To: design team
Subject: multi-spindle wheel nut runner for truck lines

Truck assembly plants still tighten wheel nuts one at a time. They want a hand-guided, hanging multi-spindle nut runner that one operator can bring to a wheel. We expect to build 20 a year. It is a premium product: reliability comes before price, but we won't pay for show.

**The wheel**
- Ten M22x1.5 studs on a 335 mm circle (ISO 4107), tightened to 550 to 700 Nm.
- All ten nuts done in no more than two runs, each run evenly spread round the wheel. One wheel a minute, two shifts.
- Nuts lie up to 300 mm inside the rim, and only the spindles may enter it.
- Wheels stop at any angle, with their centres at least 450 mm above the floor.
- Nuts stand up to 40 mm proud when started. The sockets must follow them down, with no more than 200 N of push from the operator.

**The tool**
- Takes the plants' 1 inch square sockets (ISO 1174-2), 1 kg each with a nut.
- Free speed at least 120 rpm.
- Torque and angle recorded for every nut.
- Lining up with the studs takes under 50 N at the hand. The tool survives a 300 N pull.
- Torque only while both of the operator's hands are on the controls, with a stop within reach.
- One failed spindle changed within an hour, the others left in place.

**The station**
- Hoist limit 250 kg, sockets included. A separate safety rope needs its own fixing.
- Turns at least 80 degrees either way under the hook, without winding up its supply.
- No longer than 1,450 mm.
- Indoors, 5 to 40 °C, dusty. There is 400 V three-phase and 6 bar air. The floor cabinet is a separate project.

We are special-machine builders. There is no money for casting patterns or moulds, and fitters assemble each machine by hand.

## Design

**Five spindles, used twice**

Ten spindles would finish a wheel in one run, but neighbouring studs are only 335 × sin 18° = 103.5 mm apart. A gearbox for 700 Nm needs a flange of about 124 mm, so ten won't fit in line. Five on every second stud stand 197 mm apart. After the first run the operator rolls them 36 degrees to the other five nuts.

A wheel at any angle needs at most 18 degrees of roll to find a set of studs. I allow 45 degrees each way, so the second set is always within reach.

**Where the reaction goes**

All five spindles turn the same way, so the head wants to turn back. The operator must not hold that. The sockets hold it on the nuts, with 700 Nm / 0.1675 m = 4.2 kN sideways on each spindle. This load sizes the front end.

I take the nut 60 mm ahead of the square, which is 470 mm in front of the face plate. At the front bush the 32 mm shaft then sees 4.2 kN × 162 mm / 3,200 mm³, or about 210 MPa of bending, with 109 MPa of torsion. Combined, that is about 280 MPa, and about 380 MPa at the root of the drive square, against a core yield of about 590 MPa for case-hardened 16MnCr5. Fatigue at that notched root, with the load shared unevenly among the five, must be worked out before release. The nose is 42CrMo4, 72 mm across at its flange and 50 mm at its front, and two bronze bushes hold the shaft in it.

**Following the nut**

Pushing a whole drive back with each nut would move a lot of mass. Only the output shaft slides, by 50 mm. Its square tail runs in a broached sleeve, which plugs onto the gearbox's square stub. A spring inside the two squares gives 20 N fitted and 33 N pushed in, so five ask for 165 N at most. The squares are 25.35 mm. At 800 Nm a solid one carries 800,000 / (0.208 × 25.35³) = 236 MPa in shear, and the spring's bore raises that by about a tenth.

**Motor and gears in one line**

Air motors would be light, but they don't measure angle, and their torque follows the line pressure. I choose brushless servo motors with resolvers.

At 10,000 rpm the motor needs a reduction near 70. Two planetary stages would need 8.3 each, which leaves a sun of nine teeth in the same ring gear. Three like stages, with suns of 22, planets of 23 and a ring of 68 teeth, give (1 + 68/22)³ = 68.5.

- Needed: 700 Nm / (68.5 × 0.885) = 11.5 Nm at the motor, with 4 % lost in each stage.
- Available: 13.7 Nm peak, or 830 Nm at the square, and 6.8 Nm lasting, or 410 Nm. I rate the spindle at 800 and 400 Nm.
- Duty: two runs a minute with a second near full torque each average 700 × √(2/60) = 128 Nm.

The first two stages are 14 mm wide. The last is 42 mm wide, in a closed cage, because each of its three planets takes 4.1 kN from the sun. The ring gear is broached right through, so one tool cuts it for all stages.

**Measuring torque without slip rings**

A transducer on the turning shaft needs slip rings or radio. Mine stands still. Gearbox and motor are held only by a 7075 housing on the face plate, so their whole reaction twists its waist of 60 by 52 mm. At 800 Nm that is 800,000 × 30 / 554,000 = 43 MPa, or a signal of 1.6 mV/V, enough for the gauges. Two gauges sit opposite each other, so that bending cancels. A small amplifier sits on a flat beside them.

**Rolling the spindles, not the drum**

If the whole head rolled, the controls and supply cable would roll too. So the 20 mm aluminium face plate and its drives turn on a thin four-point bearing, 578 mm across. The frame behind it stays upright: a yoke, a rail along the top and a drum of 1.5 mm sheet. Polyurethane buffers end the roll.

The operator turns the plate by a stainless tube ring. Its outside radius is 390.5 mm, as large as the floor comfortably allows. Three strips of 32 by 8 mm carry it. A 300 N pull put wholly on one, in the worst direction, gives 300 × 114 / 271 = 126 MPa at its screw hole. At 6 mm thick it would be 225 MPa, about the yield of 304.

**Hanging level**

The lifting eye turns in a block between two steel plates. These bolt through slots to a row of holes in the rail, so the eye can be set over the centre of mass, 215 mm behind the plate's face. Sockets shift that point forward, and the slots follow. A steel stop at 90 degrees each way protects the supply cable. The safety rope has its own eye on the rail.

**Cables and hands**

One trunk cable comes down beside the hoist to a socket on the panel box, where a thin control cable has its own socket. From there five 16 mm cables, with power and signal cores together, run under a guard and through the rear lid. They spiral out to the motors, so rolling only opens and closes the spirals.

A rail at the left of the drum carries two start grips, with the console and stop button between them. Releasing a grip's button signals the safety relay in the cabinet, which has to take the torque off all five drives.

**Making twenty a year**

No piece of ours is cast or moulded.

- Noses, shafts and housings are turned from bar. Gears are hobbed or broached, then hardened.
- Most flat pieces are laser-cut, and the frame's rails are sawn from flat bar. The drum halves are rolled between flat flaps.
- Boxes are milled from the block, so their walls take the gland threads.
- Bearings, bushes, needle cages, plugs, grips and eyes are bought. The roll bearing and the motor kits are made to order, to my ratings.

**Assembly and service**

Noses and drives are built on the bench. The roll bearing goes on the face plate. Each nose gets two M5 screws of its own into the plate, then the same six M8 screws clamp nose and drive through it. The motors are plugged in next. Frame, lid, box, cable guard, drum halves, controls, ring and hanger follow.

To change a drive, the fitter takes off one drum half, the drive's plug and six screws, then draws the drive back and tilts it out sideways. Those six screws hold the nose too. With them out, nose and shaft, nearly 7 kg, could drop on the fitter's feet if the two M5 screws didn't keep them on the plate. The sleeve is loose on both squares, so the joint simply pulls apart. For the left drum half, the side rail with the controls has to come off first.

**Check against the brief**

- Ten nuts in two runs, any wheel angle: met; 36 degrees between runs, 45 available each way.
- 700 Nm: met on torque, with a rated peak of 800 Nm. Gear life is to be tested. I estimate nearly 1,500 MPa on the last sun's flanks at 600 Nm, and more at 700. At 700 Nm they are above the usual endurance limit of about 1,500 MPa for case-hardened flanks, so it stays open: life has to be calculated from the real load cycles, and the last stage made wider if it falls short.
- One wheel a minute, two shifts: to be tested. The average of 128 Nm is well below the lasting 400 Nm.
- Free speed: met, 145 rpm against 120.
- Reach into the rim: met. With the shafts pushed fully in, the squares end 360 mm ahead of the plate, or 346 mm ahead of its screw heads; the nuts lie up to 300 mm deep.
- Following the nut: to be tested. The 50 mm stroke is enough and the springs ask for 165 N, but friction in the squares and bushes comes on top.
- 1 inch sockets: met on the square, at 25.35 mm. A 12 mm centring tip stands 8 mm beyond it, so the plants' sockets must be checked for room there.
- Floor clearance: met, 390.5 mm below the centre, which leaves 59.5 mm at the lowest wheel.
- Length: met, 1,285 mm of the 1,450 allowed, with 165 mm left for the sockets.
- Swivel: met, 90 degrees each way where 80 are asked.
- Safety rope: met as a separate fixing, with an eye of its own on the rail, rated for 340 kg hung straight against about 195 kg. The jerk of a caught fall isn't in that; it needs a sum with the rope's slack, and a larger eye if that demands it.
- Hoist limit: met on paper. My design figure is 170 kg, and adding up the pieces gives nearer 190 kg, plus 5 kg of sockets, under the limit of 250 kg. The first head must be weighed.
- 300 N pull: to be tested. A ring bracket can reach 126 MPa, well below the yield of 304.
- Under 50 N to line up: to be tested, with all cables fitted.
- Torque and angle records: signals provided; the cabinet has to record them, and accuracy is to be proven in calibration.
- Two-hand control and stop: met in layout; the circuit is to be tested.
- Spindle change in an hour: to be tested.
- Dust and 40 °C: to be tested. The drum's vents help cooling but admit dust, and the motors' lasting torque rests on a made-to-order kit.
- Cost: not costed. Five full servo drives dominate it.

design.py (build123d, millimetres) builds the pieces and their assembly, and ends with product, the parts list, where each made piece names the folder of its shop programs. Its other words: bodies: what moves as one, the first standing still; joins: how the copies of a body hold; joints: a tree, each at 0 in the pose drawn; holds_by: the pair that keeps a setting, or hand, or load; stops: copies that meet at the end of a range; couples: gears, screws, belts and cables; springs: their two ends; cables: drawn only; order: each copy with the way it comes from, and how far; show: about six seconds of the product at work; stands: false if it is held, hung or bolted down; mounted: what a wall, door or bench holds; yearly: how many are made in a year; spec: the ratings, loads, sizes and flows of such a product; drives: what moves each axis; tools: tool points with their payload. Part 1 of 3:

FILE: design.py
"""Five-spindle nut runner for truck wheels: a hanging drum with a rolling face plate and five sprung electric spindles.

Pieces of the head lie along their own Z, which points away from the wheel; their X points up, or outward on a spindle.
A name that ends in _AT is a station: the distance behind the front of the face plate.
"""

from collections import namedtuple
from functools import cache
from math import acos, asin, cos, degrees, pi, radians, sin, tan

from build123d import *


# A corner of a turned outline: diameter, place along Z, and its chamfer or radius.
P = namedtuple("P", "d z c r", defaults=(0, 0))
ON_BASE = (Align.CENTER, Align.CENTER, Align.MIN)

# ---- Fits and threads, on the diameter
PILOT_PLAY, BEARING_GRIP, RUN_PLAY = 0.04, 0.01, 0.03
PLANET_PIN_GRIP = 0.025  # ground pins in ground seats
CUP_GRIP = 0.08  # wiper and spring pins give as they go in; the wiper is sold 0.2 over its bore and the pins 0.5
BUSH_GRIP, STATOR_GRIP = 0.05, 0.1  # the stator's shrink fit is still tight at 120 C
PITCH = {3: 0.5, 4: 0.7, 5: 0.8, 6: 1.0, 8: 1.25, 10: 1.5, 12: 1.75, 16: 2.0}
TAP_DRILL = {3: 2.5, 4: 3.3, 5: 4.2, 6: 5.0, 8: 6.8, 10: 8.5, 12: 10.2}
CLEAR = {3: 3.4, 4: 4.5, 5: 5.5, 6: 6.6, 8: 9.0, 10: 11.0, 12: 13.0}
DRILL_POINT = 140
DOWEL_D, DOWEL_L, DOWEL_ANGLES, DOWEL_CLEAR_D, DOWEL_DEPTH, DOWEL_ROOM = 8, 16, (30, 150), 8.2, 10, 7
SEAL_GROOVE_W, SEAL_GROOVE_DEPTH = 2.7, 1.6  # for a 2 mm cord

# ---- Head
ROLL, ROLL_RANGE = 5, 45
SPINDLE_COUNT, SPINDLE_R = 5, 167.5  # every second stud of ISO 4107, 10 x 335
SQUARE_TURN = (0, 45, 15, 20, 45)
PLATE_D, PLATE_T, PLATE_RIM_T = 578, 20, 18
RIM_SCREWS, RIM_R = 10, 280
PLUG_R, PLUG_ANGLES, PLUG_OUT = 232, (24, 264, 324), 12
PILOT_D, PILOT_L = 62, 9
FLANGE_D, FLANGE_T, FLANGE_SCREWS, FLANGE_R = 122, 14, 6, 52
FLANGE_SINK_D, FLANGE_SINK = 14, 8.5
HOLD_ANGLES, HOLD_SINK_D, HOLD_SINK, HOLD_THREAD_DEPTH = (90, 270), 10, 6, 9.5  # small screws that keep the nose on the plate while its drive is out

# ---- Steering ring
RING_R, RING_TUBE, RING_WALL, RING_AT = 378, 25, 2, 55
AXIS_HEIGHT = RING_R + RING_TUBE / 2
BRACKET_ANGLES = (72, 216, 324)
BRACKET_W, BRACKET_T, BRACKET_BEND, BRACKET_BEND_R, BRACKET_TAIL = 32, 8, 45, 8, 13
BRACKET_CORNER_R, WELD_GAP = 3, 0.3
BRACKET_KNEE = RING_R - RIM_R - (RING_AT + BRACKET_T / 2) / tan(radians(BRACKET_BEND)) - BRACKET_T / 2 * tan(radians(BRACKET_BEND / 2))
BRACKET_LEG = (RING_AT + BRACKET_T / 2) / sin(radians(BRACKET_BEND)) - BRACKET_T / 2 * tan(radians(BRACKET_BEND / 2)) - RING_TUBE / 2 - WELD_GAP

# ---- Nose and sliding output
NOSE_L, NOSE_D, NECK_L, NECK_D, CONE_END = 315, 50, 88, 72, 195
SHAFT_D, STROKE = 32, 50
WIPER_D, WIPER_W = 45, 7
FRONT_BUSH_D, REAR_BUSH_D, BUSH_L = 40, 38, 30  # ISO 4379
THRUST_D, THRUST_T, THRUST_AT = 42, 2, -150
FRONT_BUSH_AT, REAR_BUSH_AT = -NOSE_L + WIPER_W, THRUST_AT - 4 - BUSH_L
NOSE_THROAT_D, NOSE_BORE_D = 34, 44
SHAFT_AT = THRUST_AT + THRUST_T
JOURNAL_D, JOURNAL_L = SHAFT_D - RUN_PLAY, 234
SQUARE, SQUARE_L, SQUARE_CORNERS, SQUARE_ROOT_R = 25.35, 28, 31.5, 1  # 1 inch drive, ISO 1174-2
SQUARE_HOLE_D, SQUARE_HOLE_FROM, TIP_D, TIP_L = 6, 15.5, 12, 8
COLLAR_D, COLLAR_T = 39, 6
TAIL_L, STUB_L, TAIL_GAP = 88, 30, STROKE + 2  # tail and stub have the same square as the tip
STUB_ROOT_R = 2
SPRING_D, SPRING_WIRE, SPRING_COILS, SPRING_FREE = 15, 1.2, 32, 184  # 20 N fitted, 33 N pushed in
SPRING_BORE_D, TAIL_BORE_L, STUB_BORE_L = 16, 36, 16  # the spring stands in both squares
GUIDE_D, GUIDE_L, GUIDE_SEAT_D, GUIDE_SEAT_L, GUIDE_ROOM_D, GUIDE_ROOM_L = 12, 90, 12.1, 14, 12.5, 60  # the rod inside the spring
STUB_AT = SHAFT_AT + COLLAR_T + TAIL_L + TAIL_GAP
SPRING_AT, SPRING_L = STUB_AT - TAIL_GAP - TAIL_BORE_L, TAIL_BORE_L + TAIL_GAP + STUB_BORE_L
SLEEVE_AT, SLEEVE_D, SLEEVE_RIM_D, SLEEVE_FLOAT = SHAFT_AT + COLLAR_T + STROKE, 42, 50, 0.5
SLEEVE_SQUARE, SLEEVE_SQUARE_R, SLEEVE_PILOT_D = SQUARE + 0.2, 3.5, 25
SLEEVE_MOUTH_D, SLEEVE_MOUTH_L, STUB_MOUTH_L = 33.5, 1.5, STUB_ROOT_R + 0.5  # room for the root radii of tail and stub
SLEEVE_L = STUB_AT + STUB_L - SLEEVE_AT

# ---- Transducer: the housing stands still, and its waist twists under the gearbox's reaction
SENSOR_AT, SENSOR_L, SENSOR_D, SENSOR_BORE = PLATE_T, 146, 88, 52
WAIST_D, WAIST_END, WAIST_R = 60, 38, 3  # 43 MPa and 1.6 mV/V at 800 Nm
GAUGE_Z, GAUGE_ANGLES, GAUGE_ARC = (FLANGE_T + WAIST_END) / 2, (90, -90), 24  # opposite, so that bending cancels
BREATHER_D, BREATHER_ANGLE = 4, 210  # vents the room behind the sliding shaft into the drum
Bearing = namedtuple("Bearing", "bore d w")
B6009, B6007, B6006, B6003 = Bearing(45, 75, 16), Bearing(35, 62, 14), Bearing(30, 55, 13), Bearing(17, 35, 10)
B6007_AT, TORQUE_SHAFT_AT = SENSOR_AT + WAIST_END + 4, SENSOR_AT + SENSOR_L - 8
B6009_AT = TORQUE_SHAFT_AT - B6009.w
BEARING_FLOAT = 0.8
CLIP_45, CLIP_30, CLIP_55 = (42.5, 1.75), (28.6, 1.5), (58, 2)  # groove and thickness, DIN 471 and DIN 472
CLIP_PLAY = 0.1
GEAR_PILOT_D, KEEPER_BORE, KEEPER_T, KEEPER_AT = 96, 68, 3, TORQUE_SHAFT_AT + CLIP_PLAY
GEAR_FLANGE_D, GEAR_FLANGE_T, GEAR_SCREWS, GEAR_SCREW_R = 124, 10, 10, 56
GEAR_DOWEL_R, GEAR_DOWEL_ANGLES = 55, (18, 162)
PAD_X, PAD_Z, PAD_L = 39, 79, 84  # the flat that carries the amplifier, facing the middle of the head
CAP_L, CAP_W, CAP_H, CAP_TOP, CAP_R = 78, 40, 29, 4, 3
CAP_ROOM_L, CAP_ROOM_W, CAP_ROOM_R = 60, 34, 4.5
CAP_SCREWS, CAP_SCREW_DEPTH, CAP_SOCKET_X = ((-34.5, 14), (34.5, -14)), 7.5, 14
CAP_NOTCH_W, CAP_NOTCH_H = 8, 9  # the cover comes down over the gauges' leads, which are then potted in
BOARD_L, BOARD_W, BOARD_T, BOARD_R, BOARD_LIFT = 56, 30, 1.6, 3, 3
BOARD_SCREWS, BOARD_HOLE_D, BOARD_SCREW_DEPTH = ((-24, -11), (24, 11)), 3.2, 6.5
BOARD_J1, BOARD_J2 = (21, -4), (-19, 4)

# ---- Gearbox: three like stages in one ring gear, 68.5:1, for wheel nuts M22x1.5 at 550 to 700 Nm
MODULE, PRESSURE_ANGLE, BACKLASH, TOOTH_LEAD_IN = 1.25, 20, 0.06, 1
SUN_TEETH, PLANET_TEETH, RING_TEETH, PLANET_COUNT = 22, 23, 68, 3
STAGE_RATIO = 1 + RING_TEETH / SUN_TEETH
PLANET_R = MODULE * (SUN_TEETH + PLANET_TEETH) / 2
SUN_D = MODULE * (SUN_TEETH + 2) - 0.2  # topped, to pass through the motor's bearing
PLANET_D, RING_TIP_D = MODULE * (PLANET_TEETH + 2), MODULE * (RING_TEETH - 2)
GEAR_AT, GEAR_L = SENSOR_AT + SENSOR_L, 182
GEAR_D, GEAR_MOUTH_D, RING_TEETH_FROM, RING_TEETH_TO = 100, 89, 10, 148
GEAR_WAIST_D, GEAR_WAIST_FROM, GEAR_WAIST_TO, GEAR_RAMP = 96, 26, 136, 8
GEAR_NIPPLE_ANGLE, GEAR_NIPPLE_Z = 60, 154
NARROW, WIDE, SIDE_PLAY, SUN_PLAY = 14, 42, 0.25, 0.4
CAGE_BORE, CAGE_D, CAGE_W, WIDE_CAGES = 14, 18, 13, 3  # K 14x18x13
PLANET_BORE, PLANET_PIN_D = CAGE_D + 0.02, CAGE_BORE - 0.01  # F6 and h6: the needles run with 0.03 of play
WASHER_BORE, WASHER_D, WASHER_T = 14.2, 24, 1
PLANET_Z = WASHER_T + SIDE_PLAY
CARRIER_D, CARRIER_T, SUN_NECK_D = 77, 10, 22
PIN_SEAT_D, PIN_HEAD_D, PIN_HEAD_T, LONG_PIN_L, LONG_PIN_ROOM = 12, 22, 2, 65, 0.2
SUN_BUSH_BORE, SUN_BUSH_D, SUN_BUSH_L, SUN_FLANGE_D, SUN_FLANGE_T, SUN_SEAT_DEPTH = 8, 10, 6.5, 15, 1, 7.5
SUN_TIP_D, SUN_TIP_L = SUN_BUSH_BORE - 0.2, 7  # the play lets the sun centre itself between its planets
FLOOR_AT = (179, 252, 297)  # the face of each carrier that its planets stand on, last stage first
WINDOW_W, WINDOW_H, WINDOW_R, WINDOW_FLOOR, CHEEK_T, SUN_ROOM_D = 36, WIDE + 2 * PLANET_Z, 4.5, 10, 10, 32
WINDOW_Z = FLOOR_AT[0] - TORQUE_SHAFT_AT
CAGE_END = WINDOW_Z + WINDOW_H + CHEEK_T
RETAINER_D, RETAINER_BORE, RETAINER_T, RETAINER_SCREW_R, RETAINER_THREAD_DEPTH = 74, 34, 2, 30, 7.5

# ---- Motor
MOTOR_AT, MOTOR_L, BODY_D, MOTOR_PILOT_D, MOTOR_PILOT_L = GEAR_AT + GEAR_L, 218, 96, 90, 22
MOTOR_SCREWS, MOTOR_SCREW_Z, MOTOR_SCREW_DEPTH, MOTOR_SINK_D, MOTOR_THROAT_D = 3, -15, 8.7, 12, 48
STATOR_D, STATOR_BORE, STACK_L, STACK_Z, WINDING_D, WINDING_L = 80, 43, 150, 38, 72, 16
STATOR_SCREW_L, STATOR_SCREW_IN = 10, 2.5
ROTOR_D, ROTOR_BORE, ROTOR_COLLAR_D, SUN_NECK_END = 42, 22, 36, -19
ROTOR_SHAFT_AT = MOTOR_AT + B6006.w
SHIELD_AT, SHIELD_L, SHIELD_PILOT_L, SHIELD_ROOM_D = MOTOR_AT + MOTOR_L, 48, 8, 78
SHIELD_SCREWS, SHIELD_SCREW_R, SHIELD_SCREW_ANGLE, SHIELD_SCREW_DEPTH = 4, 44, 45, 13.5
WIRE_HOLE_D, WIRE_HOLE_R, SHIELD_THROAT_D = 12, 30, 28
WAVE_BORE, WAVE_D, WAVE_H = 28, 34.5, 1
RESOLVER_D, RESOLVER_SPLIT, RESOLVER_BORE, RESOLVER_W, RESOLVER_Z = 37, 20, 10, 16, 8
MOTOR_LID_AT, MOTOR_LID_T = SHIELD_AT + SHIELD_L, 10
POWER_Y, POWER_HOLE_D, POWER_FLANGE, POWER_FLANGE_T, POWER_SCREW_PITCH, POWER_SCREW_DEPTH = 13, 42, 50.8, 3.2, 39.7, 7.5  # MIL-DTL-5015, shell 28
POWER_SOCKET_H, POWER_PLUG_H, POWER_PLUG_L, POWER_PLUG_TURN = 10, 50, 85, -60
SIGNAL_THREAD, SIGNAL_Y, SIGNAL_SOCKET_H, SIGNAL_PLUG_H, SIGNAL_PLUG_L = (16, 1.5), -27, 4, 19, 30

# ---- Roll bearing and frame
RACE_W, RACE_SPLIT, RACE_BORE, RACE_STEP = 24, 532, 476, 4
NIPPLE_ANGLE = -23
YOKE_AT, YOKE_T, YOKE_D, YOKE_SCREWS, YOKE_R = PLATE_RIM_T + RACE_STEP + RACE_W, 20, 528, 12, 252
YOKE_FILLET, YOKE_SINK_D, YOKE_SINK = 6.5, 17, 10.5
RAIL_W, RAIL_BOTTOM, RAIL_TOP, RAIL_AT = 45, 240, 305, YOKE_AT + YOKE_T
RAIL_SCREWS_X, BOX_SCREWS_X, RAIL_THREAD_DEPTH = (252, 278), (258, 290), 23
RAIL_HOLES, RAIL_HOLE_PITCH, RAIL_HOLE_AT, RAIL_HOLE_X = 10, 30, 110, 285
BUFFER_D, BUFFER_L, LUG_R, LUG_L, LUG_W, LUG_H, LUG_SCREW_SPAN = 25, 20, 278, 64, 24, 27, 24  # under the head
LUG_AT, STOP_ANGLE = PLATE_RIM_T + RACE_W, 180 - ROLL_RANGE
TAB_FROM, TAB_W, TAB_END = LUG_L / 2 + BUFFER_L, 30, 291  # the yoke's side tabs, which the buffers meet end on
DRUM_R, DRUM_T, DRUM_TUCK, DRUM_END = 240, 1.5, 4, 783
DRUM_AT, DRUM_BORE_R, YOKE_BORE = RAIL_AT - DRUM_TUCK, DRUM_R - DRUM_T, 2 * DRUM_R + 1.6
DRUM_GAP_ANGLE, DRUM_FLAP, DRUM_SCREW_IN, DRUM_SCREWS_AT = 20, 30, 17, (140, 340, 540, 740)
SEAM_ANGLE, STRAP_END = 172, 755  # each half ends in a flat flap here, on the strap
VENT_W, VENT_L, VENT_AT, VENT_ANGLES = 10, 200, 450, (50,)
BELLY_VENT_ANGLES = (150, 162)
BEACON_ANGLE, BEACON_AT, LAMP_HOLE_D = 30, 660, 16.5
LID_AT, LID_T, LID_R = 770, 10, DRUM_BORE_R - 0.1
LID_SCREW_ANGLES, LID_THREAD_DEPTH = (55, 100, 165), 9
NOTCH_ANGLES, NOTCH_AT = (112, 136), 756  # in the left half, for the lid's side tab
RAIL_L = LID_AT - RAIL_AT
SPINE_AT, SPINE_T, SPINE_BEND_R = RAIL_AT + 2, 5, 5
SPINE_L, SPINE_SCREWS_AT, SPINE_THREAD_DEPTH = LID_AT - 1 - SPINE_AT, (95, 400, 570, 730), 14
SPINE_KNEE = (DRUM_BORE_R - RAIL_BOTTOM * cos(radians(DRUM_GAP_ANGLE))) / sin(radians(DRUM_GAP_ANGLE))
SPINE_WING = (DRUM_BORE_R * sin(radians(DRUM_GAP_ANGLE)) - SPINE_KNEE) / cos(radians(DRUM_GAP_ANGLE))
SAFETY_EYE_AT, TRUNK_CLAMPS_AT, TRUNK_CLAMP_Y, CLIPS_AT, CLIP_X = 415, (520, 600), 14, (520, 680), 281

# ---- Controls: the operator stands at the left of the drum, with the ring at his hand and the sockets in sight
SIDE_RAIL_R, SIDE_RAIL_W, SIDE_RAIL_T, SIDE_RAIL_END, SIDE_SCREW_SPAN, SIDE_THREAD_DEPTH = 273, 30, 20, 785, 15, 11.5
GRIPS_AT, GRIP_SPAN, GRIP_D, GRIP_OUT, GRIP_END = (225, 585), 110, 30, 55, 90
CONSOLE_AT, CONSOLE_Y, CONSOLE_L, CONSOLE_W, CONSOLE_H, CONSOLE_SCREW_SPAN = sum(GRIPS_AT) / 2, 27, 150, 80, 45, 96
CONSOLE_GLAND_Z, GRIP_GLAND_Y, GRIP_GLAND_Z = 26, 12, 20
TERMINAL_L, TERMINAL_W, TERMINAL_H, TERMINAL_Y, TERMINAL_FOOT_T, TERMINAL_SCREW_SPAN = 108, 16, 18, 17, 4, 116
PANEL_T, LAMP_Y, LAMP_PITCH, SWITCH_Y, SWITCH_SPAN, SWITCH_HOLE_D = 3, 19, 25, -14, 60, 22.5

# ---- Hanger; heights are above the roll axis
HANGER_AT, HANGER_BOLT_SPAN = 215, 6 * RAIL_HOLE_PITCH  # over the centre of mass; with sockets on, it is slid 15 forward in its slots
HANGER_T, HANGER_FOOT_W, HANGER_FOOT, HANGER_KNEE, HANGER_R, HANGER_WASHER_T = 8, 250, 264, 303, 8, 2.5
BLOCK_L, BLOCK_H, BLOCK_TOP, BLOCK_SCREW_Y, BLOCK_SCREW_DOWN, BLOCK_THREAD_DEPTH = 72, 30, 364, 23, 17, 14
SWIVEL_D, SWIVEL_BUSH_D, SWIVEL_HEAD_D, SWIVEL_HEAD_T, SWIVEL_FLATS, SWIVEL_BEARING_W = 25, 28, 42, 8, 36, 11  # 51105
SWIVEL_RANGE, SWIVEL_STOP_R, STOP_COLLAR_R, STOP_COLLAR_T, STOP_COLLAR_BORE = 90, 27, 34, 12, 16.2
SWIVEL_NECK, EYE_THREAD, EYE_STUD_L, EYE_TURN, CROSS_PIN_D, CROSS_PIN_L = 0.5, 16, 27, 45, 6, 40
Eye = namedtuple("Eye", "d bore base_h h")
EYE, SAFETY_EYE, SAFETY_STUD_L = Eye(63, 35, 13, 62), Eye(54, 30, 10, 53), 20.5  # DIN 582 M16 and DIN 580 M12
SWIVEL_PIN_Z = BLOCK_TOP - BLOCK_H - SWIVEL_BEARING_W
SWIVEL_SHANK_L = BLOCK_TOP + SWIVEL_NECK - SWIVEL_PIN_Z

# ---- Panel box
BOX_AT, BOX_H, BOX_W, BOX_L, BOX_WALL = LID_AT + LID_T, 110, 170, 80, 6
BOX_X, BOX_R, BOX_ROOM_R, BOX_SCREW_IN, BOX_THREAD_DEPTH = RAIL_BOTTOM + BOX_H / 2, 4, 12, 6, 11
GLAND_Z, GLAND_PITCH, GLAND_THREAD = (56, 24), 29, (25, 1.5)  # two staggered rows
CONSOLE_THREAD, CONSOLE_ENTRY, CONTROL_SOCKET_X, CONTROL_SOCKET_Z = (20, 1.5), (-29, -45), 20, 60
SIDE_GLAND_THREAD, SIDE_GLAND_X, LAMP_GLAND_Z = (12, 1.5), -25, 28
TRUNK_Z, TRUNK_L, TRUNK_W, TRUNK_R, TRUNK_SCREWS = 33, 112, 36, 4.5, (130, 32)  # panel cut-out for a size 24 B housing
EARTH_STUD, EARTH_LUG_T, EARTH_LUG_L = (-5, 60), 2, 18

# ---- Cable way on the rear lid
CABLE_D, CONSOLE_CABLE_D, TRUNK_CABLE_D = 16, 12, 38
LID_GLAND_R, LID_GLAND_ANGLE, LAMP_ENTRY = 50, 252, (172, 120)
GUARD_FROM, GUARD_TO, GUARD_T, GUARD_BEND_R, GUARD_FLANGE, GUARD_SCREW_IN = -80, 212, 1.5, 2, 20, (20, 8)


# ---- Features that several pieces share

def half_section(outside, inside=()):
    """The section of a turned piece, from its outline and its bore, both listed toward +Z."""
    corners = [*outside, *(inside[::-1] or [P(0, outside[-1].z), P(0, outside[0].z)])]
    with BuildSketch(Plane.XZ) as section:
        Polygon(*[(p.d / 2, p.z) for p in corners[::-1]], align=None)
        for p in corners:
            if p.c or p.r:
                corner = section.vertices().sort_by_distance((p.d / 2, p.z, 0))[0]
                chamfer(corner, p.c) if p.c else fillet(corner, p.r)
    return section.sketch


def groove(d, floor_d, z, width):
    """A square groove from z on, in a shaft or bore of diameter d."""
    return [P(d, z), P(floor_d, z), P(floor_d, z + width), P(d, z + width)]


def seal_groove(bore_d, z):
    return groove(bore_d - PILOT_PLAY, bore_d - 2 * SEAL_GROOVE_DEPTH, z, SEAL_GROOVE_W)


def point_length(d):
    return d / 2 / tan(radians(DRILL_POINT / 2))


def core_depth(m, depth):
    """How deep the core hole of a blind thread goes."""
    return depth + 1.5 * PITCH[m] + 0.25


class BlindHole(BasePartObject):
    """A hole down from the current place, over a narrower core hole that ends in the drill's point."""

    def __init__(self, d, depth, core_d, core):
        outline = [P(0, -core - point_length(core_d)), P(core_d, -core), P(core_d, -depth), P(d, -depth), P(d, 0), P(0, 0)]
        face = Face(Wire.make_polygon([(p.d / 2, 0, p.z) for p in dict.fromkeys(outline)]))
        super().__init__(Solid.revolve(face, 360, Axis.Z), mode=Mode.SUBTRACT)


class TappedHole(BlindHole):
    def __init__(self, m, depth):
        super().__init__(m, depth, TAP_DRILL[m], core_depth(m, depth))


class ReamedHole(BlindHole):
    def __init__(self, d, depth):
        super().__init__(d, depth, d - 0.2, depth + 1)


class DrilledHole(BlindHole):
    def __init__(self, d, depth):
        super().__init__(d, depth, d, depth)


def polar(r, angle):
    return r * cos(radians(angle)), r * sin(radians(angle))


def spaced(count, first=0):
    return [first + k * 360 / count for k in range(count)]


def row(count, pitch):
    return [(k - (count - 1) / 2) * pitch for k in range(count)]


def radial(angle, r, z, across=0):
    """A place on a round wall, with Z pointing outward and X along the head."""
    return Rot(0, 0, angle) * Plane((r, across, z), x_dir=(0, 0, 1), z_dir=(1, 0, 0)).location


def circle_of(r, angles, z=0):
    return [Pos(*polar(r, a), z) for a in angles]


FACING_FRONT = Rot(180, 0, 0)


def gap_flank(teeth, r, internal=False):
    """The point at radius r on the involute flank of a tooth gap that lies on +X."""
    pitch_r = MODULE * teeth / 2
    base_r = pitch_r * cos(radians(PRESSURE_ANGLE))
    involute = lambda radius: tan(acos(min(base_r / radius, 1))) - acos(min(base_r / radius, 1))
    half = (pi * MODULE / 2 + BACKLASH) / (2 * pitch_r) + (involute(r) - involute(pitch_r)) * (-1 if internal else 1)
    return polar(r, degrees(half))


def tooth_gaps(teeth, z, internal=False):
    """All tooth gaps of a gear at height z. An outer gear has a tooth on +X, an inner one a gap."""
    pitch_r = MODULE * teeth / 2
    root_r, past_tip_r = (pitch_r + way * (-1 if internal else 1) * MODULE for way in (-1.25, 1.2))
    foot_r = root_r if internal else pitch_r * cos(radians(PRESSURE_ANGLE))
    flank = [gap_flank(teeth, r, internal) for r in (foot_r, pitch_r, past_tip_r)]
    with BuildSketch() as gap:
        with BuildLine():
            ThreePointArc(*flank)
            if not internal:
                Line(gap_flank(teeth, root_r), flank[0])
            mirror(about=Plane.XZ)
            for x, y in (gap_flank(teeth, root_r, internal), flank[-1]):
                Line((x, y), (x, -y))
        make_face()
    with BuildSketch(Plane.XY.offset(z)) as gaps:
        with PolarLocations(0, teeth, 0 if internal else 180 / teeth):
            add(gap.sketch)
    return gaps.sketch


# ---- Head

@cache
def make_face_plate():
    outline = [P(PLATE_D, 0, c=0.5), P(PLATE_D, PLATE_RIM_T), P(RACE_SPLIT - 0.1, PLATE_RIM_T), P(RACE_SPLIT - 0.1, PLATE_T, c=0.5)]
    with BuildPart() as plate:
        revolve(half_section(outline), Axis.Z)
        with PolarLocations(SPINDLE_R, SPINDLE_COUNT):
            Hole(PILOT_D / 2)
        chamfer([e for e in plate.edges().filter_by(GeomType.CIRCLE) if abs(e.radius - PILOT_D / 2) < 0.01], 1)
        with PolarLocations(SPINDLE_R, SPINDLE_COUNT):
            with PolarLocations(FLANGE_R, FLANGE_SCREWS):
                Hole(CLEAR[8] / 2, PLATE_T)
            with Locations(circle_of(FLANGE_R, DOWEL_ANGLES, PLATE_T)):
                DrilledHole(DOWEL_CLEAR_D, DOWEL_ROOM)
            with Locations([p * FACING_FRONT for p in circle_of(FLANGE_R, HOLD_ANGLES)]):
                TappedHole(5, HOLD_THREAD_DEPTH)
        with PolarLocations(RIM_R, RIM_SCREWS):
            Hole(CLEAR[6] / 2, PLATE_T)
        with Locations(circle_of(PLUG_R, PLUG_ANGLES)):
            Hole(8 / 2, PLATE_T)
    return plate.part


@cache
def make_steering_ring():
    with BuildPart() as ring:
        with BuildSketch(Plane.XZ):
            with Locations((RING_R, 0)):
                Circle(RING_TUBE / 2)
                Circle(RING_TUBE / 2 - RING_WALL, mode=Mode.SUBTRACT)
        revolve(axis=Axis.Z)
    return ring.part


@cache
def make_ring_bracket():
    """A strip that lies under a rim screw and bends back to the ring."""
    knee, heel = Vector(BRACKET_KNEE, 0), Vector(BRACKET_KNEE + BRACKET_T * tan(radians(BRACKET_BEND / 2)), -BRACKET_T)
    end = knee + Vector(polar(BRACKET_LEG, BRACKET_BEND))
    with BuildPart() as bracket:
        with BuildSketch(Plane.XZ) as side:
            Polygon((-BRACKET_TAIL, -BRACKET_T), heel, end + Vector(polar(BRACKET_T, BRACKET_BEND - 90)), end, knee, (-BRACKET_TAIL, 0), align=None)
            fillet(side.vertices().sort_by_distance(knee)[0], BRACKET_BEND_R)
            fillet(side.vertices().sort_by_distance(heel)[0], BRACKET_BEND_R + BRACKET_T)
        extrude(amount=BRACKET_W / 2, both=True)
        fillet(bracket.edges().filter_by(Axis.Z).group_by(Axis.X)[0], BRACKET_CORNER_R)
        Hole(CLEAR[6] / 2, BRACKET_T)
    return bracket.part


LUG_SCREWS = [(0, y) for y in row(2, LUG_SCREW_SPAN)]
LUG_ENDS = [radial(a, LUG_L / 2, LUG_H / 2) for a in (-90, 90)]
BUFFER_STUD_L, BUFFER_THREAD_DEPTH = 10, 11.5


@cache
def make_stop_lug():
    """Stands on the roll bearing, with a buffer at each end."""
    with BuildPart() as lug:
        Box(LUG_W, LUG_L, LUG_H, align=ON_BASE)
        with Locations(*LUG_SCREWS):
            Hole(CLEAR[6] / 2, LUG_H)
        with Locations(LUG_ENDS):
            TappedHole(6, BUFFER_THREAD_DEPTH)
    return lug.part


# ---- Sprung output

NOSE_SEAL_Z = 3
NOSE_OUTSIDE = [
    P(NOSE_D, -NOSE_L, c=0.5), P(NOSE_D, -CONE_END), P(NECK_D, -NECK_L), P(NECK_D, -FLANGE_T, r=4),
    P(FLANGE_D, -FLANGE_T, c=0.5), P(FLANGE_D, 0, c=0.5), P(PILOT_D - PILOT_PLAY, 0),
    *seal_groove(PILOT_D, NOSE_SEAL_Z), P(PILOT_D - PILOT_PLAY, PILOT_L, c=0.8)]
NOSE_INSIDE = [
    P(WIPER_D, -NOSE_L, c=0.4), P(WIPER_D, FRONT_BUSH_AT), P(FRONT_BUSH_D, FRONT_BUSH_AT, c=0.6),
    P(FRONT_BUSH_D, FRONT_BUSH_AT + BUSH_L), P(REAR_BUSH_D + 0.4, FRONT_BUSH_AT + BUSH_L),
    P(REAR_BUSH_D + 0.4, REAR_BUSH_AT - 1), P(REAR_BUSH_D, REAR_BUSH_AT), P(REAR_BUSH_D, REAR_BUSH_AT + BUSH_L),
    P(NOSE_THROAT_D, REAR_BUSH_AT + BUSH_L), P(NOSE_THROAT_D, THRUST_AT), P(THRUST_D, THRUST_AT),
    P(THRUST_D, THRUST_AT + THRUST_T), P(NOSE_BORE_D, THRUST_AT + THRUST_T + 1), P(NOSE_BORE_D, PILOT_L, c=1)]


@cache
def make_nose():
    with BuildPart() as nose:
        revolve(half_section(NOSE_OUTSIDE, NOSE_INSIDE), Axis.Z)
        with Locations([p * FACING_FRONT for p in circle_of(FLANGE_R, spaced(FLANGE_SCREWS), -FLANGE_T)]):
            CounterBoreHole(CLEAR[8] / 2, FLANGE_SINK_D / 2, FLANGE_SINK, FLANGE_T)
        with Locations([p * FACING_FRONT for p in circle_of(FLANGE_R, HOLD_ANGLES, -FLANGE_T)]):
            CounterBoreHole(CLEAR[5] / 2, HOLD_SINK_D / 2, HOLD_SINK, FLANGE_T)
    return nose.part


@cache
def make_thrust_washer():
    return make_ring(SHAFT_D + 1, THRUST_D - 0.6, THRUST_T)


@cache
def make_sleeve_washer():
    """Between the end of the nose and the rim of the drive sleeve."""
    return make_ring(SLEEVE_D + 0.6, SLEEVE_RIM_D + 1, THRUST_T)


SQUARE_END, TAIL_END = -JOURNAL_L - SQUARE_L, COLLAR_T + TAIL_L
SHAFT_OUTSIDE = [
    P(TIP_D, SQUARE_END - TIP_L, c=1.5), P(TIP_D, SQUARE_END, r=0.8), P(SQUARE_CORNERS, SQUARE_END, c=3.5), P(SQUARE_CORNERS, -JOURNAL_L),
    P(JOURNAL_D, -JOURNAL_L + 1), P(JOURNAL_D, -3), P(SHAFT_D - 1, -3), P(SHAFT_D - 1, 0), P(COLLAR_D, 0, c=0.5), P(COLLAR_D, COLLAR_T, c=0.5),
    P(SQUARE_CORNERS, COLLAR_T, r=0.6), P(SQUARE_CORNERS, TAIL_END, c=3)]


@cache
def make_output_shaft():
    """The drive square, the journal that runs and slides in the nose, and a square tail."""
    with BuildPart() as shaft:
        revolve(half_section(SHAFT_OUTSIDE), Axis.Z)
        with BuildSketch(*[Plane(Rot(0, 0, a) * Plane.XZ.location) for a in spaced(4)]):
            with Locations((SQUARE / 2, -JOURNAL_L)):
                RectangleRounded(SHAFT_D / 4, SQUARE_L + TIP_L, SQUARE_ROOT_R, align=(Align.MIN, Align.MAX))
            with Locations((SQUARE / 2, COLLAR_T)):
                RectangleRounded(SHAFT_D / 4, TAIL_L + TIP_L, SQUARE_ROOT_R, align=Align.MIN)
        extrude(amount=SHAFT_D / 2, both=True, mode=Mode.SUBTRACT)
        with Locations(radial(90, 0, -JOURNAL_L - SQUARE_HOLE_FROM)):
            Hole(SQUARE_HOLE_D / 2)
        with Locations((0, 0, TAIL_END)):
            Hole(SPRING_BORE_D / 2, TAIL_BORE_L)
            DrilledHole(GUIDE_ROOM_D, GUIDE_ROOM_L)
    return shaft.part


@cache
def make_spring():
    return make_ring(SPRING_D - 2 * SPRING_WIRE, SPRING_D, SPRING_L)


SLEEVE_RIM_Z = PILOT_L + THRUST_T + SLEEVE_FLOAT - SLEEVE_AT
SLEEVE_OUTSIDE = [P(SLEEVE_D, 0, c=1), P(SLEEVE_D, SLEEVE_RIM_Z, r=0.5), P(SLEEVE_RIM_D, SLEEVE_RIM_Z, c=0.3), P(SLEEVE_RIM_D, SLEEVE_L, c=1)]
SLEEVE_INSIDE = [
    P(SLEEVE_MOUTH_D, 0), P(SLEEVE_MOUTH_D, SLEEVE_MOUTH_L, r=0.5), P(SLEEVE_PILOT_D, SLEEVE_MOUTH_L, c=2),
    P(SLEEVE_PILOT_D, SLEEVE_L - STUB_MOUTH_L, c=2), P(SLEEVE_MOUTH_D, SLEEVE_L - STUB_MOUTH_L, r=0.5), P(SLEEVE_MOUTH_D, SLEEVE_L)]


@cache
def make_drive_sleeve():
    """One square runs right through. The rim is caught behind the nose, so a drive simply plugs in and pulls out."""
    with BuildPart() as sleeve:
        revolve(half_section(SLEEVE_OUTSIDE, SLEEVE_INSIDE), Axis.Z)
        with BuildSketch():
            RectangleRounded(SLEEVE_SQUARE, SLEEVE_SQUARE, SLEEVE_SQUARE_R)
        extrude(amount=SLEEVE_L, mode=Mode.SUBTRACT)
    return sleeve.part


# ---- Transducer

STUB_Z, B6007_Z = STUB_AT - TORQUE_SHAFT_AT, B6007_AT - TORQUE_SHAFT_AT
TORQUE_SHAFT_OUTSIDE = [
    P(SQUARE_CORNERS, STUB_Z, c=4), P(SQUARE_CORNERS, STUB_Z + STUB_L, r=0.6), P(B6007.bore - 0.4, STUB_Z + STUB_L), P(B6007.bore - 0.4, B6007_Z - 2),
    P(B6007.bore + BEARING_GRIP, B6007_Z - 1), P(B6007.bore + BEARING_GRIP, B6007_Z + B6007.w), P(B6007.bore + 5, B6007_Z + B6007.w, c=0.3),
    P(B6007.bore + 5, -B6009.w - 7, r=1), P(B6009.bore + BEARING_GRIP, -B6009.w - 7, c=1),
    *groove(B6009.bore + BEARING_GRIP, CLIP_45[0], -B6009.w - CLIP_45[1] - CLIP_PLAY, CLIP_45[1] + CLIP_PLAY),
    P(B6009.bore + BEARING_GRIP, 0), P(52, 0), P(52, 5, r=1), P(CARRIER_D, 5, c=1), P(CARRIER_D, CAGE_END, c=1)]
TORQUE_SHAFT_INSIDE = [P(0, STUB_Z), P(0, WINDOW_Z), P(SUN_ROOM_D, WINDOW_Z), P(SUN_ROOM_D, CAGE_END, c=0.5)]
RETAINER_ANGLES = spaced(PLANET_COUNT, 180 / PLANET_COUNT)


@cache
def make_torque_shaft():
    """The last planet carrier, with the square stub that drives the sleeve."""
    with BuildPart() as shaft:
        revolve(half_section(TORQUE_SHAFT_OUTSIDE, TORQUE_SHAFT_INSIDE), Axis.Z)
        with BuildSketch(*[Plane(Rot(0, 0, a) * Plane.XZ.location) for a in spaced(4)]):
            with Locations((SQUARE / 2, STUB_Z + STUB_L)):
                RectangleRounded(SHAFT_D / 4, STUB_L + TIP_L, STUB_ROOT_R, align=(Align.MIN, Align.MAX))
        extrude(amount=SHAFT_D / 2, both=True, mode=Mode.SUBTRACT)
        with Locations(Pos(0, 0, STUB_Z) * FACING_FRONT):
            Hole(SPRING_BORE_D / 2, STUB_BORE_L)
            DrilledHole(GUIDE_SEAT_D, STUB_BORE_L + GUIDE_SEAT_L)
        with BuildSketch(*[Plane(radial(a, WINDOW_FLOOR, WINDOW_Z + WINDOW_H / 2)) for a in spaced(PLANET_COUNT)]):
            RectangleRounded(WINDOW_H, WINDOW_W, WINDOW_R)
        extrude(amount=CARRIER_D / 2, mode=Mode.SUBTRACT)
        with Locations(circle_of(PLANET_R, spaced(PLANET_COUNT), CAGE_END)):
            ReamedHole(CAGE_BORE, LONG_PIN_L + LONG_PIN_ROOM)
        with Locations((0, 0, WINDOW_Z)):
            ReamedHole(SUN_BUSH_D, SUN_SEAT_DEPTH)
        with Locations(circle_of(RETAINER_SCREW_R, RETAINER_ANGLES, CAGE_END)):
            TappedHole(4, RETAINER_THREAD_DEPTH)
    return shaft.part


@cache
def make_bearing_keeper():
    """Lies between the ring gear's pilot and the carrier's bearing."""
    return make_ring(KEEPER_BORE, GEAR_PILOT_D - 0.6, KEEPER_T)


@cache
def make_pin_retainer():
    """Covers the ends of the long planet pins."""
    with BuildPart() as retainer:
        with BuildSketch():
            Circle(RETAINER_D / 2)
            Circle(RETAINER_BORE / 2, mode=Mode.SUBTRACT)
            with Locations(circle_of(RETAINER_SCREW_R, RETAINER_ANGLES)):
                Circle(CLEAR[4] / 2, mode=Mode.SUBTRACT)
        extrude(amount=RETAINER_T)
    return retainer.part


SENSOR_SEAL_Z = -NOSE_SEAL_Z - SEAL_GROOVE_W
SENSOR_FRONT = [
    P(PILOT_D - PILOT_PLAY, -PILOT_L, c=0.8), *seal_groove(PILOT_D, SENSOR_SEAL_Z), P(PILOT_D - PILOT_PLAY, 0), P(GEAR_FLANGE_D, 0, c=0.5), P(GEAR_FLANGE_D, FLANGE_T)]
SENSOR_WAIST = [P(WAIST_D, FLANGE_T, r=WAIST_R), P(WAIST_D, WAIST_END, r=WAIST_R), P(SENSOR_D, WAIST_END)]
SENSOR_REAR = [P(SENSOR_D, SENSOR_L - FLANGE_T, r=2), P(GEAR_FLANGE_D, SENSOR_L - FLANGE_T), P(GEAR_FLANGE_D, SENSOR_L, c=0.5)]
SENSOR_OUTSIDE = [*SENSOR_FRONT, *SENSOR_WAIST, *SENSOR_REAR]
SENSOR_INSIDE = [
    P(SENSOR_BORE, -PILOT_L, c=0.5), P(SENSOR_BORE, B6007_AT - SENSOR_AT - BEARING_FLOAT), P(B6007.d, B6007_AT - SENSOR_AT - BEARING_FLOAT),
    P(B6007.d, B6007_AT + B6007.w + 2 - SENSOR_AT), P(B6007.d + 1, B6007_AT + B6007.w + 4 - SENSOR_AT), P(B6007.d + 1, B6009_AT - SENSOR_AT, c=0.8),
    P(B6009.d, B6009_AT - SENSOR_AT), P(B6009.d, KEEPER_AT - SENSOR_AT, c=0.8), P(GEAR_PILOT_D, KEEPER_AT - SENSOR_AT), P(GEAR_PILOT_D, SENSOR_L, c=0.8)]
PAD = Plane((-PAD_X, 0, PAD_Z), x_dir=(0, 0, 1), z_dir=(-1, 0, 0))
BREATHER, BREATHER_L = radial(BREATHER_ANGLE, GEAR_FLANGE_D / 2, FLANGE_T / 2), (GEAR_FLANGE_D - SENSOR_BORE) / 2 + 1


@cache
def make_transducer_housing():
    """All of the drive's torque goes back to the face plate through the gauged waist; nothing else touches gearbox or motor."""
    with BuildPart() as housing:
        revolve(half_section(SENSOR_OUTSIDE, SENSOR_INSIDE), Axis.Z)
        with BuildSketch(PAD):
            Rectangle(PAD_L, SENSOR_D)
        extrude(amount=SENSOR_D / 2 - PAD_X, mode=Mode.SUBTRACT)
        with Locations(circle_of(FLANGE_R, spaced(FLANGE_SCREWS))):
            Hole(8 / 2, FLANGE_T)
        with Locations(circle_of(GEAR_SCREW_R, spaced(GEAR_SCREWS), SENSOR_L)):
            Hole(6 / 2, FLANGE_T)
        with Locations([*[p * FACING_FRONT for p in circle_of(FLANGE_R, DOWEL_ANGLES)], *circle_of(GEAR_DOWEL_R, GEAR_DOWEL_ANGLES, SENSOR_L)]):
            ReamedHole(DOWEL_D, DOWEL_DEPTH)
        with Locations([PAD.location * Pos(*p) for p in CAP_SCREWS]):
            TappedHole(4, CAP_SCREW_DEPTH)
        with Locations([PAD.location * Pos(*p) for p in BOARD_SCREWS]):
            TappedHole(3, BOARD_SCREW_DEPTH)
        with Locations(BREATHER):
            Hole(BREATHER_D / 2, BREATHER_L)
    return housing.part


@cache
def make_amplifier_cover():
    with BuildPart() as cover:
        with BuildSketch():
            RectangleRounded(CAP_L, CAP_W, CAP_R)
        extrude(amount=CAP_H)
        with BuildSketch():
            RectangleRounded(CAP_ROOM_L, CAP_ROOM_W, CAP_ROOM_R)
        extrude(amount=CAP_H - CAP_TOP, mode=Mode.SUBTRACT)
        Box(CAP_L / 2, CAP_NOTCH_W, CAP_NOTCH_H, align=(Align.MAX, Align.CENTER, Align.MIN), mode=Mode.SUBTRACT)
        with Locations(*CAP_SCREWS):
            Hole(CLEAR[4] / 2, CAP_H)
        with Locations((CAP_SOCKET_X, 0)):
            Hole(SIGNAL_THREAD[0] / 2, CAP_H)
    return cover.part


@cache
def make_amplifier_board():
    with BuildPart() as board:
        with BuildSketch():
            RectangleRounded(BOARD_L, BOARD_W, BOARD_R)
            with Locations(*BOARD_SCREWS):
                Circle(BOARD_HOLE_D / 2, mode=Mode.SUBTRACT)
        extrude(amount=BOARD_T)
    return board.part


# ---- Gearbox

GEAR_PILOT_Z = KEEPER_AT + KEEPER_T + CLIP_PLAY - GEAR_AT
RING_GEAR_OUTSIDE = [
    P(GEAR_PILOT_D - PILOT_PLAY, GEAR_PILOT_Z, c=0.5), P(GEAR_PILOT_D - PILOT_PLAY, 0), P(GEAR_FLANGE_D, 0, c=0.5), P(GEAR_FLANGE_D, GEAR_FLANGE_T, c=0.5),
    P(GEAR_D, GEAR_FLANGE_T, r=0.8), P(GEAR_D, GEAR_WAIST_FROM - GEAR_RAMP), P(GEAR_WAIST_D, GEAR_WAIST_FROM), P(GEAR_WAIST_D, GEAR_WAIST_TO),
    P(GEAR_D, GEAR_WAIST_TO + GEAR_RAMP), P(GEAR_D, GEAR_L, c=0.5)]
RING_GEAR_INSIDE = [
    P(GEAR_MOUTH_D, GEAR_PILOT_Z), P(GEAR_MOUTH_D, RING_TEETH_FROM), P(RING_TIP_D, RING_TEETH_FROM, c=TOOTH_LEAD_IN),
    P(RING_TIP_D, RING_TEETH_TO, c=TOOTH_LEAD_IN), P(MOTOR_PILOT_D, RING_TEETH_TO), P(MOTOR_PILOT_D, GEAR_L - 2), P(MOTOR_PILOT_D + 1.4, GEAR_L)]
GEAR_NIPPLE = radial(GEAR_NIPPLE_ANGLE, GEAR_D / 2, GEAR_NIPPLE_Z)


@cache
def make_ring_gear():
    with BuildPart() as ring:
        revolve(half_section(RING_GEAR_OUTSIDE, RING_GEAR_INSIDE), Axis.Z)
        with PolarLocations(GEAR_SCREW_R, GEAR_SCREWS):
            Hole(CLEAR[6] / 2, GEAR_FLANGE_T)
        with Locations([p * FACING_FRONT for p in circle_of(GEAR_DOWEL_R, GEAR_DOWEL_ANGLES)]):
            DrilledHole(DOWEL_CLEAR_D, DOWEL_ROOM)
        with Locations([radial(a, GEAR_D / 2, GEAR_L + MOTOR_SCREW_Z) for a in spaced(MOTOR_SCREWS)]):
            CounterSinkHole(CLEAR[5] / 2, MOTOR_SINK_D / 2, 8, 90)
        with Locations(GEAR_NIPPLE):
            Hole(6 / 2, 6)
        extrude(tooth_gaps(RING_TEETH, RING_TEETH_FROM, internal=True), RING_TEETH_TO - RING_TEETH_FROM, dir=(0, 0, 1), mode=Mode.SUBTRACT)
    return ring.part


def planet_outline(width):
    return [P(PLANET_D, 0, c=TOOTH_LEAD_IN), P(PLANET_D, width, c=TOOTH_LEAD_IN)], [P(PLANET_BORE, 0, c=0.4), P(PLANET_BORE, width, c=0.4)]


def planet_of(width):
    with BuildPart() as planet:
        revolve(half_section(*planet_outline(width)), Axis.Z)
        extrude(tooth_gaps(PLANET_TEETH, 0), width, dir=(0, 0, 1), mode=Mode.SUBTRACT)
    return planet.part


@cache
def make_planet():
    return planet_of(NARROW)


@cache
def make_wide_planet():
    return planet_of(WIDE)


def sun_span(stage, origin):
    """Where the sun of a stage (0 is the last) begins and ends, measured from the station origin."""
    start = FLOOR_AT[stage] + SUN_FLANGE_T + SUN_PLAY - origin
    return start, start + (NARROW if stage else WIDE)


def sun_outline(start, end):
    """A sun with the pin that runs in the bush of the carrier ahead, and the neck in which the hob runs out."""
    return [P(SUN_TIP_D, start - SUN_TIP_L, c=1), P(SUN_TIP_D, start, r=0.5), P(SUN_D, start, c=TOOTH_LEAD_IN), P(SUN_D, end), P(SUN_NECK_D, end, r=0.5)]


def carrier_outline(stage):
    start, end = sun_span(stage - 1, FLOOR_AT[stage])
    return [*sun_outline(start, end), P(SUN_NECK_D, -CARRIER_T, r=1.5), P(CARRIER_D, -CARRIER_T, c=1), P(CARRIER_D, 0, c=1)]


def carrier_of(stage):
    """A floating carrier in one piece with the sun of the next slower stage."""
    start, end = sun_span(stage - 1, FLOOR_AT[stage])
    with BuildPart() as carrier:
        revolve(half_section(carrier_outline(stage)), Axis.Z)
        ReamedHole(SUN_BUSH_D, SUN_SEAT_DEPTH)
        with PolarLocations(PLANET_R, PLANET_COUNT):
            Hole(PIN_SEAT_D / 2, CARRIER_T)
        extrude(tooth_gaps(SUN_TEETH, start), end - start, dir=(0, 0, 1), mode=Mode.SUBTRACT)
    return carrier.part


@cache
def make_second_carrier():
    return carrier_of(1)


@cache
def make_first_carrier():
    return carrier_of(2)


PIN_RACE_L = PLANET_Z + NARROW + SIDE_PLAY  # the planet runs between a bronze washer and the pin's hard head
PLANET_PIN_OUTSIDE = [
    P(PIN_SEAT_D + PLANET_PIN_GRIP, -CARRIER_T, c=0.6), P(PIN_SEAT_D + PLANET_PIN_GRIP, 0), P(PLANET_PIN_D, 0),
    P(PLANET_PIN_D, PIN_RACE_L), P(PIN_HEAD_D, PIN_RACE_L), P(PIN_HEAD_D, PIN_RACE_L + PIN_HEAD_T)]


@cache
def make_planet_pin():
    with BuildPart() as pin:
        revolve(half_section(PLANET_PIN_OUTSIDE), Axis.Z)
    return pin.part


# ---- Motor

MOTOR_SEAL_Z = SENSOR_SEAL_Z  # by the shoulder, so that the O-ring crosses no screw hole on its way in
MOTOR_OUTSIDE = [
    P(MOTOR_PILOT_D - PILOT_PLAY, -MOTOR_PILOT_L, c=1), *seal_groove(MOTOR_PILOT_D, MOTOR_SEAL_Z), P(MOTOR_PILOT_D - PILOT_PLAY, 0),
    P(BODY_D, 0, c=0.5), P(BODY_D, MOTOR_L, c=0.5)]
MOTOR_INSIDE = [
    P(B6006.d + 1, -MOTOR_PILOT_L, c=0.5), P(B6006.d + 1, -7), P(B6006.d, -6), *groove(B6006.d, CLIP_55[0], -CLIP_55[1] - CLIP_PLAY, CLIP_55[1] + CLIP_PLAY),
    P(B6006.d, B6006.w), P(MOTOR_THROAT_D, B6006.w), P(MOTOR_THROAT_D, STACK_Z - WINDING_L - 3), P(WINDING_D + 3, STACK_Z - WINDING_L - 3),
    P(WINDING_D + 3, STACK_Z), P(STATOR_D, STACK_Z), P(STATOR_D, MOTOR_L, c=0.6)]
SHIELD_SCREW_ANGLES = spaced(SHIELD_SCREWS, SHIELD_SCREW_ANGLE)
STATOR_SCREW = radial(0, BODY_D / 2, STACK_Z + STACK_L / 2)


@cache
def make_motor_housing():
    with BuildPart() as housing:
        revolve(half_section(MOTOR_OUTSIDE, MOTOR_INSIDE), Axis.Z)
        with Locations([radial(a, MOTOR_PILOT_D / 2, MOTOR_SCREW_Z) for a in spaced(MOTOR_SCREWS)]):
            TappedHole(5, MOTOR_SCREW_DEPTH)
        with Locations(circle_of(SHIELD_SCREW_R, SHIELD_SCREW_ANGLES, MOTOR_L)):
            TappedHole(4, SHIELD_SCREW_DEPTH)
        with Locations(STATOR_SCREW):
            Hole(5 / 2, STATOR_SCREW_L)
    return housing.part


ROTOR_Z, B6003_Z = MOTOR_AT + STACK_Z - ROTOR_SHAFT_AT, SHIELD_AT - SHIELD_PILOT_L - ROTOR_SHAFT_AT
RESOLVER_SEAT_Z = SHIELD_AT + RESOLVER_Z - ROTOR_SHAFT_AT
ROTOR_SHAFT_OUTSIDE = [
    *sun_outline(*sun_span(2, ROTOR_SHAFT_AT)), P(SUN_NECK_D, SUN_NECK_END, r=1.5), P(B6006.bore + BEARING_GRIP, SUN_NECK_END, c=0.6),
    *groove(B6006.bore + BEARING_GRIP, CLIP_30[0], -B6006.w - CLIP_30[1] - CLIP_PLAY, CLIP_30[1] + CLIP_PLAY),
    P(B6006.bore + BEARING_GRIP, 0), P(ROTOR_COLLAR_D, 0, c=0.3), P(ROTOR_COLLAR_D, ROTOR_Z, c=0.3), P(ROTOR_BORE - RUN_PLAY, ROTOR_Z),
    P(ROTOR_BORE - RUN_PLAY, ROTOR_Z + STACK_L), P(ROTOR_BORE - 1, ROTOR_Z + STACK_L + 2), P(ROTOR_BORE - 1, B6003_Z, c=0.3),
    P(B6003.bore + BEARING_GRIP, B6003_Z), P(B6003.bore + BEARING_GRIP, B6003_Z + B6003.w + 1, c=0.6), P(14, B6003_Z + B6003.w + 1),
    P(14, RESOLVER_SEAT_Z), P(RESOLVER_BORE - RUN_PLAY, RESOLVER_SEAT_Z), P(RESOLVER_BORE - RUN_PLAY, RESOLVER_SEAT_Z + RESOLVER_W - 1, c=0.6)]

@cache
def make_rotor_shaft():
    start, end = sun_span(2, ROTOR_SHAFT_AT)
    with BuildPart() as shaft:
        revolve(half_section(ROTOR_SHAFT_OUTSIDE), Axis.Z)
        extrude(tooth_gaps(SUN_TEETH, start), end - start, dir=(0, 0, 1), mode=Mode.SUBTRACT)
    return shaft.part


SHIELD_OUTSIDE = [P(STATOR_D - PILOT_PLAY, -SHIELD_PILOT_L, c=0.8), P(STATOR_D - PILOT_PLAY, 0), P(BODY_D, 0, c=0.5), P(BODY_D, SHIELD_L, c=0.5)]
SHIELD_INSIDE = [
    P(B6003.d, -SHIELD_PILOT_L, c=0.6), P(B6003.d, B6003.w + WAVE_H - SHIELD_PILOT_L), P(SHIELD_THROAT_D, B6003.w + WAVE_H - SHIELD_PILOT_L),
    P(SHIELD_THROAT_D, RESOLVER_Z), P(RESOLVER_D, RESOLVER_Z),
    P(RESOLVER_D, RESOLVER_Z + RESOLVER_W, c=0.6), P(SHIELD_ROOM_D, RESOLVER_Z + RESOLVER_W), P(SHIELD_ROOM_D, SHIELD_L, c=0.5)]


@cache
def make_end_shield():
    with BuildPart() as shield:
        revolve(half_section(SHIELD_OUTSIDE, SHIELD_INSIDE), Axis.Z)
        with Locations(circle_of(SHIELD_SCREW_R, SHIELD_SCREW_ANGLES)):
            Hole(CLEAR[4] / 2, SHIELD_L)
        with Locations((0, WIRE_HOLE_R)):
            Hole(WIRE_HOLE_D / 2, SHIELD_L)
    return shield.part


MOTOR_LID_OUTSIDE = [P(SHIELD_ROOM_D - 0.1, -2, c=0.5), P(SHIELD_ROOM_D - 0.1, 0), P(BODY_D, 0, c=0.5), P(BODY_D, MOTOR_LID_T, c=0.5)]
POWER_SCREWS = [(x, y) for x in row(2, POWER_SCREW_PITCH) for y in row(2, POWER_SCREW_PITCH)]


@cache
def make_motor_lid():
    with BuildPart() as lid:
        revolve(half_section(MOTOR_LID_OUTSIDE), Axis.Z)
        with Locations(circle_of(SHIELD_SCREW_R, SHIELD_SCREW_ANGLES)):
            Hole(CLEAR[4] / 2, MOTOR_LID_T)
        for d, y in ((POWER_HOLE_D, POWER_Y), (SIGNAL_THREAD[0], SIGNAL_Y)):
            with Locations((0, y)):
                Hole(d / 2, MOTOR_LID_T)
        with Locations(*[(x, POWER_Y + y, MOTOR_LID_T) for x, y in POWER_SCREWS]):
            TappedHole(3, POWER_SCREW_DEPTH)
    return lid.part


# ---- Frame

YOKE_ANGLES = spaced(YOKE_SCREWS, 180 / YOKE_SCREWS)
SIDES = (1, -1)  # right and left

# The top of the side rail: X is the station, Y points away from the drum, and Z to the operator.
DESK = Rot(0, 0, -STOP_ANGLE) * Plane((SIDE_RAIL_R, TAB_FROM + TAB_W + SIDE_RAIL_T, 0), x_dir=(0, 0, 1), z_dir=(0, 1, 0)).location


def tab_screws(thickness):
    """Where the side rail's screws enter the left tab of a plate."""
    return [DESK * Pos(thickness / 2, y, -SIDE_RAIL_T) for y in row(2, SIDE_SCREW_SPAN)]


def tabbed_disc(r, sides):
    """A disc with the tab that meets an end of the rail, and side tabs."""
    with BuildSketch() as disc:
        Circle(r)
        Rectangle(RAIL_TOP, RAIL_W, align=(Align.MIN, Align.CENTER))
        with Locations([Rot(0, 0, side * STOP_ANGLE) * Pos(0, -side * (TAB_FROM + TAB_W / 2)) for side in sides]):
            Rectangle(TAB_END, TAB_W, align=(Align.MIN, Align.CENTER))
        fillet([v for v in disc.vertices() if Vector(v).length < r + 1], YOKE_FILLET)
        fillet([v for v in disc.vertices() if Vector(v).length > TAB_END], 2)
    return disc.sketch


@cache
def make_yoke():
    with BuildPart() as yoke:
        extrude(tabbed_disc(YOKE_D / 2, SIDES), YOKE_T)
        with Locations(tab_screws(YOKE_T)):
            TappedHole(5, SIDE_THREAD_DEPTH)
        Hole(YOKE_BORE / 2)
        with Locations(circle_of(YOKE_R, YOKE_ANGLES)):
            Hole(CLEAR[8] / 2, YOKE_T)
        with Locations([Pos(x, 0) * FACING_FRONT for x in RAIL_SCREWS_X]):
            CounterBoreHole(CLEAR[10] / 2, YOKE_SINK_D / 2, YOKE_SINK, YOKE_T)
    return yoke.part


RAIL_ENDS = [*[Pos(x - RAIL_BOTTOM, 0) * FACING_FRONT for x in RAIL_SCREWS_X], *[Pos(x - RAIL_BOTTOM, 0, RAIL_L) for x in BOX_SCREWS_X]]
RAIL_HOLES_Z = [RAIL_HOLE_AT - RAIL_AT + k * RAIL_HOLE_PITCH for k in range(RAIL_HOLES)]
SAFETY_SEAT = radial(0, RAIL_TOP - RAIL_BOTTOM, SAFETY_EYE_AT - RAIL_AT)
CLAMP_SEATS = [radial(0, RAIL_TOP - RAIL_BOTTOM, z - RAIL_AT, TRUNK_CLAMP_Y) for z in TRUNK_CLAMPS_AT]
CLIP_SEATS = [radial(-90, RAIL_W / 2, z - RAIL_AT, CLIP_X - RAIL_BOTTOM) for z in CLIPS_AT]
RAIL_FITTINGS = [(12, SAFETY_STUD_L + 3, [SAFETY_SEAT]), (8, 15, CLAMP_SEATS), (5, 10, CLIP_SEATS)]  # thread, depth and places


@cache
def make_rail():
    """The backbone, with a row of holes in which the hanger is set over the centre of mass. X is measured from its underside."""
    with BuildPart() as rail:
        Box(RAIL_TOP - RAIL_BOTTOM, RAIL_W, RAIL_L, align=(Align.MIN, Align.CENTER, Align.MIN))
        with Locations([radial(90, 0, z, RAIL_BOTTOM - RAIL_HOLE_X) for z in RAIL_HOLES_Z]):
            Hole(CLEAR[12] / 2, RAIL_W)
        with Locations(RAIL_ENDS):
            TappedHole(10, RAIL_THREAD_DEPTH)
        with Locations([radial(180, 0, at - RAIL_AT) for at in SPINE_SCREWS_AT]):
            TappedHole(6, SPINE_THREAD_DEPTH)
        for m, depth, seats in RAIL_FITTINGS:
            with Locations(seats):
                TappedHole(m, depth)
    return rail.part


def flap_screws(r, sides=SIDES):
    """The places of the screws along the top edges of the drum, on the plane at r from the axis."""
    return [radial(side * DRUM_GAP_ANGLE, r, at, -side * DRUM_SCREW_IN) for side in sides for at in DRUM_SCREWS_AT]


def seam_screws(r, sides=SIDES):
    return [radial(side * SEAM_ANGLE, r, at, side * DRUM_SCREW_IN) for side in sides for at in DRUM_SCREWS_AT]


def lid_screws(r, sides=SIDES):
    return [radial(side * a, r, LID_AT + LID_T / 2) for side in sides for a in LID_SCREW_ANGLES]
